**Hand-over after the visit: frame for a 5-inch FPV quadcopter**

The customer runs freestyle flying courses and a small shop. Pupils fit their own electronics and wear frames out quickly. He wants a bare, assembled frame and expects to take 800 a year.

**It must take**
- four motors, 28 mm across and 33 g each, with M3 bases 16 x 16 or 16 x 19 mm, running up to 30,000 rpm and giving 16 N thrust each
- 127 mm propellers, at least 2 mm clear of each other and of the body, seen from above
- two control boards on a 30.5 x 30.5 mm M3 pattern, each on 6.5 mm grommets, held by ordinary 2.4 mm nuts
- a video transmitter on a 20 x 20 mm M2 pattern
- a camera 19 mm wide and high with a 14 mm lens, in the pupil's own mount, tilting up to 30 degrees
- a battery up to 80 mm long, held on top by 16 mm straps

**Targets**
- Payload 630 g, motors included, at full throttle.
- Frame mass 185 g at most.
- The assembled frame fits a mailing box of 230 x 190 x 45 mm inside.
- Outdoor use, with dust and wet grass.
- Crashes onto concrete are part of the use, and he would like the frame to survive them. When an arm does break, the pupil replaces it at the field with one hand tool, leaving the electronics mounted.
- Cost to make: 30 euros at most. If cost and crash life pull apart, cost comes first, because the courses use frames up and bill the spares.

Materials, processes and suppliers are open.

# The design

## What the flight loads ask

Four motors give 64 N. On a craft of about 0.8 kg that is 80 m/s², so the 630 g payload presses with 0.63 × 80 = 50 N. I put all of it on the top plate, which is the harsh case. Each arm carries 16 N upward at its motor. A crash loads an arm far more, and the cost limit decides how much of that I can cover.

I book 167 g for the frame. The pieces below add up to about 158 g; the rest covers sheet tolerance and threadlocker.

## Where the four motors go

| Layout | Result |
|---|---|
| True X, arms at 45° | The 190 mm box side lets the motors sit at most 78 mm from the cross axis. The propeller circles then cut about 1 mm into the top plate's tail. |
| Wide X, arms 38° from the cross axis, 216 mm between diagonal motors | Motors at 85.1 mm to the side and 66.5 mm fore and aft. Chosen. |

The wide X leaves 133 − 127 = 6 mm between front and rear propellers, and about 4 mm to the body.

## Arms that can be changed in a field

A one-piece X plate has the fewest parts, but one broken arm scraps it. I use four separate arms, each clamped between two plates by two M3 screws, 10.8 and 30.2 mm from the middle.

The lower deck is split. The front plate runs under the arms to the nose; the rear plate lies on the arms and runs to the tail. Two full-length plates would repeat nose and tail for about 16 g. The split also drops the camera floor by 3 + 6 = 9 mm, so the front bay is 29 mm high. A 20 mm bay would leave 1 mm over a 19 mm camera, with no room to tilt.

The arm screws enter from below into nuts pressed into the rear plate, so no loose nut sits under the electronics. The stack screws stand right over the arm roots. Their heads are sunk 0.2 mm into the rear plate's underside, and an arm slides out beneath them.

The root ends in two faces at right angles that butt against the neighbours within 0.1 mm. Left and right arms are one shape turned over, so there is one spare to stock.

## Arm section and material

At the outer clamp hole the moment is 16 N × 77.8 mm = 1.24 N·m, ignoring help from the plate beyond it. The net section there, about 11.9 × 6 mm less chamfers, has a modulus of 68 mm³, so the stress is 18 MPa.

| Arm material | Mass | Strength and cost |
|---|---|---|
| Carbon-fibre laminate, whole frame | 171 g | About six times the bending strength; sheet costs many times as much |
| Aluminium 7075 arms | 224 g at 6 mm; still 189 g booked at 4 mm | Stays bent after a crash, with the motor tilted |
| Phenolic laminate, whole frame | 158 g | About 120 MPa in bending; cheap sheet, quick to cut |

Phenolic carries the steady thrust more than six times over, and the cost limit settles it. It also doesn't conduct, which suits bare boards. An 8 mm arm would be stronger, but adds 22 g and takes the booked mass to 189 g.

The price is crash strength: an arm breaks at roughly 16 × 120 / 18.3 ≈ 105 N on its pad.

## What holds the clamp

At 1.2 N·m an M3 screw pulls about 1.2 / (0.2 × 0.003) = 2,000 N. Thrust pries on the inner screw with only 16 × 71 / 26 ≈ 44 N, so the clamp stays shut in flight. A 9 mm cone washer under each head spreads the pull over about 52 mm², or 38 MPa. At this pull, a countersunk head in the 3 mm plate would wedge the layers instead. Above, the press nut's 6 mm flange seats on only about 14 mm², or 140 MPa; whether the sheet creeps there is to be tested, and a nut with a wider flange is the remedy.

Clearance holes are 3.2 mm. A thin M3 thread (2.87 mm) lets an arm swing 1.5 mm at the motor. Two arms swung together use 2.3 of the 6 mm, so about 3 mm remains after scatter in the holes.

## Height of the electronics bay

Two boards on grommets and a nut need 2 × 6.5 + 2.4 = 15.4 mm. An M3 x 20 screw stands 17.2 mm above the rear plate, and 15.7 mm above its 1.5 mm locking nut. The standard allows that nut 1.8 mm, which uses up the 0.3 mm to spare. A screw at the short end of its length tolerance, 19.58 mm, then falls 0.4 mm short. Under a 20 mm standoff, 2.8 mm is left for the strap that crosses over the screw tip.

## Pieces and how they are made

At 800 frames a year a mould or punch would have to be paid off by 3,200 arms, and any change would cost a new tool. Routing needs only sheet and a program. It asks for flat parts, inside corners no tighter than the cutter, and holes cut from the same zero as the outline.

| Piece | No. | Material | Process |
|---|---|---|---|
| Arm, 6 mm | 4 | phenolic laminate | routed, both faces chamfered |
| Front, rear and top plate, 3 mm | 1 each | phenolic laminate | routed, chamfered |
| Long standoff 29 mm, short standoff 20 mm | 4 each | aluminium 6061-T6 | turned from 6 mm hexagon bar, anodised |
| Cone washer | 8 | aluminium 6061-T6 | bought |
| Press nut M3, thin stack nut M3 | 8, 4 | steel, nickel-plated | bought |
| Arm, standoff and deck screws, M3 | 8, 12, 4 | steel, nickel-plated | bought |
| Stack screw M3 x 20 | 4 | steel, blackened | bought |

## Battery, camera and leads

Two pairs of 20 x 3 mm slots take the straps. The rear four top screws are countersunk flush under the battery. Behind the front button heads about 92 mm of flat deck is free for the 80 mm battery. A notch opens the top plate above the lens. The nose standoffs leave 18.4 mm between them: the lens passes through and the camera body sits behind. Motor wires run along the arms and in through the open sides.

## Assembly and a broken arm

1. Press the nuts into the rear plate, lock the stack screws, then add the short standoffs and the top plate.
2. Screw the long standoffs to the front plate. Lower the upper cage on to them and leave its four front button screws half a turn open.
3. Slide in each arm until its holes line up, and start its two screws with their washers.
4. Tighten the arm screws crosswise, then the button screws.

To change an arm, unscrew the motor from it and leave the motor's leads connected. Take out the arm's two clamp screws, ease the other arm screws and the four front button screws, and pull it straight out. A 2 mm hexagon key does it all, if the motor screws have the same socket.

## Check against the brief

| Target | Verdict |
|---|---|
| Motor, board and transmitter patterns | Met: motor slots span 16 to 19 mm; 30.5 mm and 20 mm squares |
| Propellers 2 mm clear | Met: about 3 mm with the arms at their worst fit |
| Board stack | To be tested: 15.7 mm for 15.4 mm, but 0.4 mm short with the thickest locking nut and the shortest screw unless the grommets squeeze; taller ones won't fit. Screws under 20 mm must be sorted out |
| Camera tilt 30° | To be tested with the pupils' mounts |
| Battery and straps | Met: 92 mm of flat deck, 20 mm slots |
| Thrust 16 N per motor | Met for steady thrust: 18 MPa, at most tripled to 54 MPa at the edge of the clamp hole, against about 120 MPa. Fatigue there isn't shown and needs a load-cycle test before release |
| Payload 630 g | Met: 50 N × 53 mm / 4 on a 51 mm³ section gives 13 MPa in the top plate; 25 N × 33 mm on 50 mm³ gives 17 MPa in the rear plate's tail, both against about 120 MPa |
| 185 g | Met: 167 g booked |
| Box 230 x 190 x 45 mm | Met: 205 x 168 x 39 mm |
| Dust and wet grass | Metal parts plated, blackened or anodised; rust on the blackened screws and water uptake at routed edges to be tested; screws that rust must get the arm screws' baked nickel plating |
| Surviving concrete | **Missed** |
| Arm change, one tool, electronics mounted | Met, with motor screws that take the 2 mm key |
| 30 euros | Not costed; served by phenolic sheet, routing without moulds and a single arm shape. Sheet, routing time, turning and bought parts must be priced at 800 a year before release |

An arm's stiffness is about 3 × 7,000 MPa × 216 mm⁴ / (71 mm)³ = 12.7 N/mm, so it stores only about 105² / (2 × 12.7) N·mm ≈ 0.4 J before it breaks, while the craft gains almost 8 J per metre of fall. Hard landings will cost arms, and this miss stays open. Arms of the same outline in carbon laminate are the first change to make: they must be priced against the 30 euros, and the customer asked whether he would rather bill phenolic spares.

The second weak spot is stiffness. With 12.7 N/mm and about 47 g at its end, an arm rings near 80 Hz. The motors pass that at 80 × 60 = 4,800 rpm, far below their 30,000. Whether the flight controller's filters cope must be tested in flight; if not, the arms must be made stiffer.

design.py (build123d, millimetres) builds the pieces and their assembly, and ends with product, the parts list, where each made piece names the folder of its shop programs. Its other words: bodies: what moves as one, the first standing still; joins: how the copies of a body hold; order: each copy with the way it comes from, and how far; carries: the load of its use; yearly: how many are made in a year; spec: the ratings, loads, sizes and flows of such a product; tools: tool points with their payload.

FILE: design.py
"""Inch freestyle quadcopter frame, the bare kit. The nose points to -y."""

import math

from build123d import *


# Layout: a wide X
WHEELBASE = 216
ARM_ANGLE = 38  # from the cross axis
ARM_WAYS = (ARM_ANGLE, 180 + ARM_ANGLE, -ARM_ANGLE, 180 - ARM_ANGLE)  # of Arm-1 to Arm-4
MOTOR_AT = WHEELBASE / 2
CLAMP_AT = (10.8, 30.2)  # inner and outer clamp screw, along the arm
STACK_PITCH = 30.5  # flight stack standard 30.5 x 30.5, M3
VTX_PITCH = 20  # video transmitter standard 20 x 20, M2
VTX_Y = 46
END_POST = (12.2, 65.7)  # standoffs at nose and tail; a 19 mm camera sits behind the nose pair in the owner's TPU mount, its lens between them
MID_POST = (15, 26.6)  # standoffs before and behind the stack

# M3 hardware
THREAD = 3
PITCH = 0.5
TAP_DRILL = THREAD - PITCH
CLEAR_D = 3.2  # ISO 273, fine
LEAD_IN = 0.3  # at the mouths that a clamp screw enters
BUTTON_D, BUTTON_H, BUTTON_RIM, BUTTON_CROWN = 5.7, 1.65, 0.25, 2.8  # ISO 7380
SUNK_HEAD = (6, 0.2)  # DIN 7991, 90 degrees: diameter, rim
DECK_HEAD = (5.5, 0.1)  # small head, 90 degrees, for holes near an edge
KEY_AF, KEY_DEPTH = 2, 1.2
TIP_CHAMFER = 0.3
THREAD_MOUTH = 3.4  # countersink of the thread in a press nut
NUT_AF, NUT_H = 5.5, 1.5  # ISO 4035
PRESS_D, PRESS_H = 6, 1.5
PRESS_HOLE = 4.2
KNURL_D = 4.25  # drawn plain; the knurl's crests are 4.5 across and cut into the hole
KNURL_LENGTH = 2
CONE_D, CONE_TOP, CONE_H, CONE_RIM = 9, 6.8, 2.5, 0.5  # cone washer under each arm screw
ARM_SCREW, POST_SCREW = 16, 8  # lengths
STACK_SCREW = 20  # takes two boards on 6.5 mm grommets and a nut, and ends short of the strap that passes over it
SINK_D, DECK_SINK_D = (d + 2 * rim for d, rim in (SUNK_HEAD, DECK_HEAD))  # the countersinks that leave the heads flush
STACK_SUNK = 0.2  # keeps a stack screw's head clear of the arm that slides under it
STACK_SINK_D = SINK_D + 2 * STACK_SUNK

# Arm
ARM_T = 6
ARM_W = 12
ARM_CHAMFER = 0.7
ROOT_W = 16  # carried on under the plates
ROOT_END, SHANK_START, SHANK_END = 27, 41, 87.5  # along the arm
ROOT_GAP = 0.1  # neighbouring roots butt within this, finished from the same zero as their holes
ROOT_BLEND, SHANK_BLEND, PAD_BLEND = 20, 100, 25
PAD_W = 29
PAD_BACK, PAD_FRONT, PAD_TIP = 9, 10, 22  # from the motor axis
CORNER_R = 2
SHAFT_HOLE = 6.5
MOTOR_HOLES = (16, 19)  # motor base standards 16 x 16 and 16 x 19, M3, across the axis

# Plates; outlines are the +x half, as (x, y, corner radius)
PLATE_T = 3
PLATE_CHAMFER = 0.5
LOBE_TIP, LOBE_SHOULDER, LOBE_W = 37.6, 34.6, 12  # along and across the arm
WAIST = (21, 4.8, 3)  # between a front and a rear lobe
CLAMP_END = [(0, 18.3, 40), (14.5, 20.4, 10)]  # where a lower plate stops beyond the clamp
NOSE_Y = -70.3
NOSE = [(14.3, NOSE_Y, CORNER_R), (17, -67.3, CORNER_R)]
NOSE_ROOT = (19.4, -38, 5)
TAIL_NECK = 18.8  # half width
TAIL_ROOT = (TAIL_NECK, 33.5, 3)
TAIL = [(TAIL_NECK, 38, 3), (20.1, 42, CORNER_R), (16.2, 69.2, 4), (9.7, 71.1, 5), (0, 68, 12)]
CAMERA_NOTCH = [(0, -54.7, 5), (6, -57.2, CORNER_R), (7, -67.5, CORNER_R), (9.7, NOSE_Y, CORNER_R)]
SHOULDER = [(22.3, -11.2, CORNER_R), (21, -7.3, 3)]
CENTRE_HOLE = 6
VTX_SLOT = (7, 2.2)
STRAP_SLOT = (20, 3)  # for 16 mm battery straps
STRAP_SLOT_R = 1.2
STRAP_AT = [(14.8, 9.6, 2), (13.6, 50, 8)]  # x, y, degrees by which the slot leans in toward the tail

# Standoffs
SHORT_POST = 20
LONG_POST = SHORT_POST + PLATE_T + ARM_T
POST_AF = 6
POST_CORNERS = POST_AF / math.cos(math.radians(30))
POST_WAIST = 4.5
POST_HEX, POST_TAPER = 3.8, 4  # lengths at each end
POST_CHAMFER = 0.3
POST_THREAD, POST_DRILL = 6.5, 9  # depths
SHORT_DRILL = SHORT_POST / 2  # the two holes of a short standoff meet
DRILL_POINT = 118
FLATS_ACROSS = 30  # turns a hexagon's flats to the sides

# Levels of the undersides; the frame stands on its cone washers
Z_FRONT = CONE_H
Z_ARM = Z_FRONT + PLATE_T
Z_REAR = Z_ARM + ARM_T
Z_DECK = Z_REAR + PLATE_T
Z_TOP = Z_DECK + SHORT_POST
Z_ROOF = Z_TOP + PLATE_T

UPRIGHT = (Align.CENTER, Align.CENTER, Align.MIN)
HANGING = (Align.CENTER, Align.CENTER, Align.MAX)


def turned(x, y, angle):
    c, s = math.cos(math.radians(angle)), math.sin(math.radians(angle))
    return x * c - y * s, x * s + y * c


def pair(x, y):
    return [(-x, y), (x, y)]


def four(x, y):
    return pair(x, -y) + pair(x, y)


def forward(corners):
    """The same run of corners on the other side of the cross axis."""
    return [(x, -y, r) for x, y, r in reversed(corners)]


def both_sides(half):
    return half + [(-x, y, r) for x, y, r in reversed(half) if x]


CLAMP_HOLES = [turned(along, 0, way) for way in ARM_WAYS for along in CLAMP_AT]
STACK_HOLES = four(STACK_PITCH / 2, STACK_PITCH / 2)
FRONT_POSTS = [p for x, y in (END_POST, MID_POST) for p in pair(x, -y)]
REAR_POSTS = [p for x, y in (MID_POST, END_POST) for p in pair(x, y)]
ROOT_HOLES = [(along, 0) for along in CLAMP_AT]

# Slots, as (x, y, direction)
MOTOR_SLOT = ((MOTOR_HOLES[1] - MOTOR_HOLES[0]) / 2 + CLEAR_D, CLEAR_D)
MOTOR_SLOTS = [(MOTOR_AT + x, y, angle) for angle in range(45, 360, 90) for x, y in [turned(sum(MOTOR_HOLES) / 4, 0, angle)]]
VTX_SLOTS = [(x, VTX_Y + y, 90) for x, y in four(VTX_PITCH / 2, VTX_PITCH / 2)]
STRAP_SLOTS = [(side * x, y, 90 + side * lean) for x, y, lean in STRAP_AT for side in (-1, 1)]

# A clamp lobe over a rear arm: flank, point, flank
LOBE = [(*turned(along, across, ARM_ANGLE), r) for along, across, r in
        ((LOBE_SHOULDER, -LOBE_W / 2, CORNER_R), (LOBE_TIP, 0, 3), (LOBE_SHOULDER, LOBE_W / 2, 3))]


def outline(corners):
    """A polygon with each corner rounded to its own radius."""
    with BuildSketch() as shape:
        Polygon(*[(x, y) for x, y, _ in corners], align=None)
        for x, y, r in corners:
            fillet(shape.vertices().sort_by_distance((x, y, 0))[0], r)
    return shape.sketch


def arm_outline():
    """Along +x from the middle of the frame. The root's two faces butt against its neighbours', and its two screws locate it."""
    point = turned(ROOT_GAP / 2, ROOT_GAP / 2, -ARM_ANGLE)
    slope = math.tan(math.radians(ARM_ANGLE))
    edge = [(ROOT_END, ROOT_W / 2, ROOT_BLEND), (SHANK_START, ARM_W / 2, SHANK_BLEND), (SHANK_END, ARM_W / 2, PAD_BLEND),
            (MOTOR_AT - PAD_BACK, PAD_W / 2, CORNER_R), (MOTOR_AT + PAD_FRONT, PAD_W / 2, CORNER_R)]
    return outline([(*point, CORNER_R), (point[0] + (ROOT_W / 2 + point[1]) / slope, -ROOT_W / 2, CORNER_R),
                    *[(x, -y, r) for x, y, r in edge], (MOTOR_AT + PAD_TIP, 0, CORNER_R), *reversed(edge),
                    (point[0] + (ROOT_W / 2 - point[1]) * slope, ROOT_W / 2, CORNER_R)])


def front_outline():
    rear_end = [*LOBE, *reversed(CLAMP_END)]
    return outline(both_sides([*NOSE, NOSE_ROOT, *forward([WAIST, *LOBE[:2]]), WAIST, *rear_end]))


def rear_outline():
    return outline(both_sides([*forward([WAIST, *LOBE, *reversed(CLAMP_END)]), WAIST, *LOBE, TAIL_ROOT, *TAIL]))


def top_outline():
    return outline(both_sides([*CAMERA_NOTCH, *NOSE, *SHOULDER, *TAIL]))


def slot_places(slots):
    return [Location((x, y), angle) for x, y, angle in slots]


def from_above(places, z, angle=0):
    return [Location((x, y, z), angle) for x, y in places]


def from_below(places, z):
    return [Location((x, y, z), (180, 0, 0)) for x, y in places]


def rims(piece):
    """All edges of the two flat faces."""
    levels = piece.edges().group_by(Axis.Z)
    return levels[0] + levels[-1]


def make_arm():
    with BuildPart() as arm:
        extrude(arm_outline(), ARM_T)
        with Locations((MOTOR_AT, 0)):
            Hole(SHAFT_HOLE / 2)
        chamfer(rims(arm), ARM_CHAMFER)
        with BuildSketch(), Locations(*slot_places(MOTOR_SLOTS)):
            SlotOverall(*MOTOR_SLOT)
        extrude(amount=ARM_T, mode=Mode.SUBTRACT)
        # An arm lies either way up, so both faces have the lead-in
        with Locations(*from_above(ROOT_HOLES, ARM_T), *from_below(ROOT_HOLES, 0)):
            CounterSinkHole(CLEAR_D / 2, CLEAR_D / 2 + LEAD_IN, counter_sink_angle=90)
    return arm.part


def make_front_plate():
    with BuildPart() as plate:
        extrude(front_outline(), PLATE_T)
        chamfer(rims(plate), PLATE_CHAMFER)
        with Locations(*FRONT_POSTS):
            Hole(CLEAR_D / 2)
        with Locations(*from_below(CLAMP_HOLES, 0)):
            CounterSinkHole(CLEAR_D / 2, CLEAR_D / 2 + LEAD_IN, counter_sink_angle=90)
    return plate.part


def make_rear_plate():
    with BuildPart() as plate:
        extrude(rear_outline(), PLATE_T)
        chamfer(rims(plate), PLATE_CHAMFER)
        with BuildSketch(), Locations(*slot_places(VTX_SLOTS)):
            SlotOverall(*VTX_SLOT)
        extrude(amount=PLATE_T, mode=Mode.SUBTRACT)
        Hole(CENTRE_HOLE / 2)
        with Locations(*CLAMP_HOLES):
            Hole(PRESS_HOLE / 2)
        with Locations(*REAR_POSTS):
            Hole(CLEAR_D / 2)
        # The stack screws are sunk into the underside, so that an arm slides out below them
        with Locations(*from_below(STACK_HOLES, 0)):
            CounterSinkHole(CLEAR_D / 2, STACK_SINK_D / 2, counter_sink_angle=90)
    return plate.part


def make_top_plate():
    with BuildPart() as plate:
        extrude(top_outline(), PLATE_T)
        with BuildSketch(), Locations(*slot_places(STRAP_SLOTS)):
            RectangleRounded(*STRAP_SLOT, STRAP_SLOT_R)
        extrude(amount=PLATE_T, mode=Mode.SUBTRACT)
        chamfer(rims(plate), PLATE_CHAMFER)
        with Locations(*FRONT_POSTS):
            Hole(CLEAR_D / 2)
        # Flush screws under the battery
        with Locations(*from_above(REAR_POSTS, PLATE_T)):
            CounterSinkHole(CLEAR_D / 2, DECK_SINK_D / 2, counter_sink_angle=90)
    return plate.part


def standoff(length, drill_depth):
    """Hexagon bar with a turned waist, tapped M3 at both ends."""
    corner, waist, point = POST_CORNERS / 2, POST_WAIST / 2, TAP_DRILL / 2 / math.tan(math.radians(DRILL_POINT / 2))
    end = [(0, 0), (corner - POST_CHAMFER, 0), (corner, POST_CHAMFER), (corner, POST_HEX), (waist, POST_HEX + POST_TAPER)]
    with BuildPart() as post:
        with BuildSketch(Plane.XZ):
            Polygon(*end, *[(r, length - z) for r, z in reversed(end)], align=None)
        revolve(axis=Axis.Z)
        with BuildSketch():
            RegularPolygon(POST_AF / 2, 6, major_radius=False)
        extrude(amount=length, mode=Mode.INTERSECT)
        with BuildSketch(Plane.XZ):
            Polygon((0, 0), (THREAD_MOUTH / 2, 0), (THREAD / 2, (THREAD_MOUTH - THREAD) / 2), (THREAD / 2, POST_THREAD),
                    (TAP_DRILL / 2, POST_THREAD), (TAP_DRILL / 2, drill_depth), (0, drill_depth + point), align=None)
        tapped_hole = revolve(axis=Axis.Z, mode=Mode.SUBTRACT)
        mirror(tapped_hole, about=Plane.XY.offset(length / 2), mode=Mode.SUBTRACT)
    return post.part


def make_long_standoff():
    return standoff(LONG_POST, POST_DRILL)


def make_short_standoff():
    return standoff(SHORT_POST, SHORT_DRILL)


def key_socket(top):
    with BuildSketch(Plane.XY.offset(top - KEY_DEPTH)) as socket:
        RegularPolygon(KEY_AF / 2, 6, major_radius=False)
    return socket.sketch


def button_screw(length):
    with BuildPart() as screw:
        with BuildSketch(Plane.XZ):
            with BuildLine():
                Polyline((BUTTON_CROWN / 2, BUTTON_H), (0, BUTTON_H), (0, -length), (THREAD / 2 - TIP_CHAMFER, -length),
                         (THREAD / 2, TIP_CHAMFER - length), (THREAD / 2, 0), (BUTTON_D / 2, 0), (BUTTON_D / 2, BUTTON_RIM))
                RadiusArc((BUTTON_D / 2, BUTTON_RIM), (BUTTON_CROWN / 2, BUTTON_H), -BUTTON_D / 2)
            make_face()
        revolve(axis=Axis.Z)
        extrude(key_socket(BUTTON_H), KEY_DEPTH, mode=Mode.SUBTRACT)
    return screw.part


def head_height(d, rim):
    return rim + (d - THREAD) / 2


def sunk_screw(length, d, rim):
    with BuildPart() as screw:
        with BuildSketch(Plane.XZ):
            Polygon((0, 0), (0, -length), (THREAD / 2 - TIP_CHAMFER, -length), (THREAD / 2, TIP_CHAMFER - length),
                    (THREAD / 2, -head_height(d, rim)), (d / 2, -rim), (d / 2, 0), align=None)
        revolve(axis=Axis.Z)
        extrude(key_socket(0), KEY_DEPTH, mode=Mode.SUBTRACT)
    return screw.part


def make_arm_screw():
    return sunk_screw(ARM_SCREW, *SUNK_HEAD)


def make_standoff_screw():
    return button_screw(POST_SCREW)


def make_deck_screw():
    return sunk_screw(POST_SCREW, *DECK_HEAD)


def make_stack_screw():
    return sunk_screw(STACK_SCREW, *SUNK_HEAD)


def make_stack_nut():
    with BuildPart() as nut:
        Cylinder(NUT_AF / 2 / math.cos(math.radians(30)), NUT_H, align=UPRIGHT)
        chamfer(rims(nut), TIP_CHAMFER)
        with BuildSketch():
            RegularPolygon(NUT_AF / 2, 6, major_radius=False)
        extrude(amount=NUT_H, mode=Mode.INTERSECT)
        Hole(THREAD / 2)
    return nut.part


def make_press_nut():
    with BuildPart() as nut:
        Cylinder(PRESS_D / 2, PRESS_H, align=UPRIGHT)
        Cylinder(KNURL_D / 2, KNURL_LENGTH, align=HANGING)
        chamfer(rims(nut), TIP_CHAMFER)
        with Locations((0, 0, PRESS_H), Location((0, 0, -KNURL_LENGTH), (180, 0, 0))):
            CounterSinkHole(THREAD / 2, THREAD_MOUTH / 2, counter_sink_angle=90)
    return nut.part


def make_cone_washer():
    with BuildPart() as washer:
        with BuildSketch(Plane.XZ):
            Polygon((0, 0), (CONE_D / 2, 0), (CONE_D / 2, CONE_RIM), (CONE_TOP / 2, CONE_H), (0, CONE_H), align=None)
        revolve(axis=Axis.Z)
        with Locations((0, 0, CONE_H)):
            CounterSinkHole(CLEAR_D / 2, SINK_D / 2, counter_sink_angle=90)
    return washer.part


if __name__ == "__main__":
    arm, long_standoff, short_standoff = make_arm(), make_long_standoff(), make_short_standoff()
    arm_screw, standoff_screw, deck_screw = make_arm_screw(), make_standoff_screw(), make_deck_screw()
    stack_screw, stack_nut, press_nut, cone_washer = make_stack_screw(), make_stack_nut(), make_press_nut(), make_cone_washer()
    # One diagonal has its arms face up, the other the same arms turned over
    face_up, turned_over = Location((0, 0, Z_ARM)), Location((0, 0, Z_REAR), (180, 0, 0))
    assembly = Compound(children=[
        Location((0, 0, Z_FRONT)) * make_front_plate(),  # Front plate-1
        Location((0, 0, Z_REAR)) * make_rear_plate(),  # Rear plate-1
        Location((0, 0, Z_TOP)) * make_top_plate(),  # Top plate-1
        *[side * Rot(0, 0, ARM_ANGLE + half) * arm for side in (face_up, turned_over) for half in (0, 180)],  # Arm
        *[place * long_standoff for place in from_above(FRONT_POSTS, Z_ARM, FLATS_ACROSS)],  # Long standoff
        *[place * short_standoff for place in from_above(REAR_POSTS, Z_DECK, FLATS_ACROSS)],  # Short standoff
        *[place * press_nut for place in from_above(CLAMP_HOLES, Z_DECK)],  # Press nut
        *[place * cone_washer for place in from_below(CLAMP_HOLES, Z_FRONT)],  # Cone washer
        *[place * arm_screw for place in from_below(CLAMP_HOLES, Z_FRONT - CONE_H)],  # Arm screw
        *[place * stack_screw for place in from_below(STACK_HOLES, Z_REAR + STACK_SUNK)],  # Stack screw
        *[place * stack_nut for place in from_above(STACK_HOLES, Z_DECK, FLATS_ACROSS)],  # Stack nut
        *[place * standoff_screw for place in from_below(REAR_POSTS, Z_REAR)],  # Standoff screw
        *[place * standoff_screw for place in from_below(FRONT_POSTS, Z_FRONT)],  # Standoff screw
        *[place * standoff_screw for place in from_above(FRONT_POSTS, Z_ROOF)],  # Standoff screw
        *[place * deck_screw for place in from_above(REAR_POSTS, Z_ROOF)],  # Deck screw
    ])


def copies(name, last, first=1):
    return [f"{name}-{n}" for n in range(first, last + 1)]


def m3(male, start, end):
    return [{"male": male, "d": THREAD, "pitch": PITCH, "from": [0, 0, start], "to": [0, 0, end]}]


def bought_sunk_screw(length, finish, head=SUNK_HEAD, kind="DIN 7991"):
    baked = ", baked after plating to ISO 4042" if finish == PLATED else ""
    return {"bought": f"countersunk socket screw M3x{length}, {kind}, fully threaded, class 12.9{baked}", "material": "steel",
            "finish": finish, "threads": m3(True, -head_height(*head), -length)}


def fit_arm(n, way):
    """An arm slides in between the two lower plates until its root butts, and takes its two screws."""
    return [{"put": [f"Arm-{n}"], "from": [*turned(1, 0, way), 0], "travel": 50},
            *[{"put": [f"@clamp screw {k}"], "from": DOWN, "travel": 20} for k in (2 * n - 1, 2 * n)]]


LAMINATE = "phenolic laminate"
ALLOY = "aluminium 6061-T6"
CARBON = "#38363c plastic"
PLATED = "nickel"
UP, DOWN = [0, 0, 1], [0, 0, -1]
FRAME_KG, FLYING_KG = 0.167, 0.8
PAYLOAD = round(FLYING_KG - FRAME_KG, 2)  # battery, camera, boards and motors, all counted on the top plate
THRUST = 16  # N on each pad, from a 2207 motor on 6S with a 5-inch propeller

product = {
    "name": "Inch FPV quadcopter frame",
    "yearly": 800,
    "pieces": {
        "Arm": {"folder": "arm", "material": LAMINATE, "finish": CARBON},
        "Front plate": {"folder": "front_plate", "material": LAMINATE, "finish": CARBON},
        "Rear plate": {"folder": "rear_plate", "material": LAMINATE, "finish": CARBON},
        "Top plate": {"folder": "top_plate", "material": LAMINATE, "finish": CARBON},
        "Long standoff": {"folder": "long_standoff", "material": ALLOY, "finish": "aluminium"},
        "Short standoff": {"folder": "short_standoff", "material": ALLOY, "finish": "aluminium"},
        # Arm screw, deck screw: baked after plating against hydrogen embrittlement, 8 h at 190 to 220 C, begun within 4 h
        "Arm screw": bought_sunk_screw(ARM_SCREW, PLATED),
        "Deck screw": bought_sunk_screw(POST_SCREW, PLATED, DECK_HEAD, f"small head {DECK_HEAD[0]}"),
        "Stack screw": bought_sunk_screw(STACK_SCREW, "blackened steel"),
        "Standoff screw": {"bought": f"ISO7380 M3x{POST_SCREW}", "material": "steel", "finish": PLATED},
        "Stack nut": {"bought": "ISO4035 M3", "material": "steel", "finish": PLATED},
        "Press nut": {"bought": "knurled press nut M3 for carbon plate", "material": "steel", "finish": PLATED,
                      "threads": m3(False, PRESS_H, -KNURL_LENGTH)},
        "Cone washer": {"bought": f"anodised countersunk cone washer M3, {CONE_D} x {CONE_H}", "material": ALLOY, "finish": "aluminium"},
    },
    # The kit is sold without motors, boards or leads: it has no joints, drives or cables, and nothing in it moves.
    "bodies": {"frame": ["Front plate-1"]},
    "joins": [[nut, "Rear plate-1", "press"] for nut in copies("Press nut", 8)],
    # The cage is built first: it holds the two lower plates in line and an arm's thickness apart, so only one piece is loose at a time.
    # The four button screws on top stay half a turn open until the arms are in, which gives each arm 0.25 mm of room.
    # Every thread takes medium threadlocker. Arm screws are tightened crosswise to 1.2 N m, screws in standoffs to 0.8
    # and the thin stack nuts to 0.5; the order has no word for either
    "order": [
        {"group": "upper cage", "steps": [
            {"put": ["Rear plate-1"]},
            {"put": copies("Press nut", 8), "from": UP, "travel": 10},
            {"put": copies("Stack screw", 4), "from": DOWN, "travel": 25},
            {"put": copies("Stack nut", 4), "from": UP, "travel": 25},
            {"put": copies("Short standoff", 4), "from": UP, "travel": 25},
            {"put": copies("Standoff screw", 4), "from": DOWN, "travel": 15},
            {"put": ["Top plate-1"], "from": UP, "travel": 30},
            {"put": copies("Deck screw", 4), "from": UP, "travel": 45},
        ]},
        *[{"group": f"clamp screw {n}", "steps": [{"put": [f"Arm screw-{n}"]}, {"put": [f"Cone washer-{n}"], "from": UP, "travel": 20}]}
          for n in range(1, 9)],
        {"put": ["Front plate-1"]},
        {"put": copies("Long standoff", 4), "from": UP, "travel": 35},
        {"put": copies("Standoff screw", 8, 5), "from": DOWN, "travel": 15},
        {"put": ["@upper cage"], "from": UP, "travel": 35},
        {"put": copies("Standoff screw", 12, 9), "from": UP, "travel": 80},
        *[step for n, way in enumerate(ARM_WAYS, 1) for step in fit_arm(n, way)],
    ],
    "tools": [{"on": "Top plate-1", "at": [0, 0, Z_ROOF], "payload_kg": PAYLOAD}],
    "carries": [{"on": ["Top plate-1"], "newtons": round(4 * THRUST * PAYLOAD / FLYING_KG)}],  # at full throttle
    "spec": {
        "grams": round(1000 * FRAME_KG),
        "mates": [["Rear plate-1", f"holes {STACK_PITCH}"], ["Rear plate-1", f"holes {VTX_PITCH}"], ["Arm-1", f"PCD {MOTOR_HOLES[0]}"]],
        "loads": [{"on": name, "newtons": THRUST, "way": UP, "at": [*turned(MOTOR_AT, 0, way), Z_REAR]}
                  for name, way in zip(copies("Arm", 4), ARM_WAYS)],
    },
}
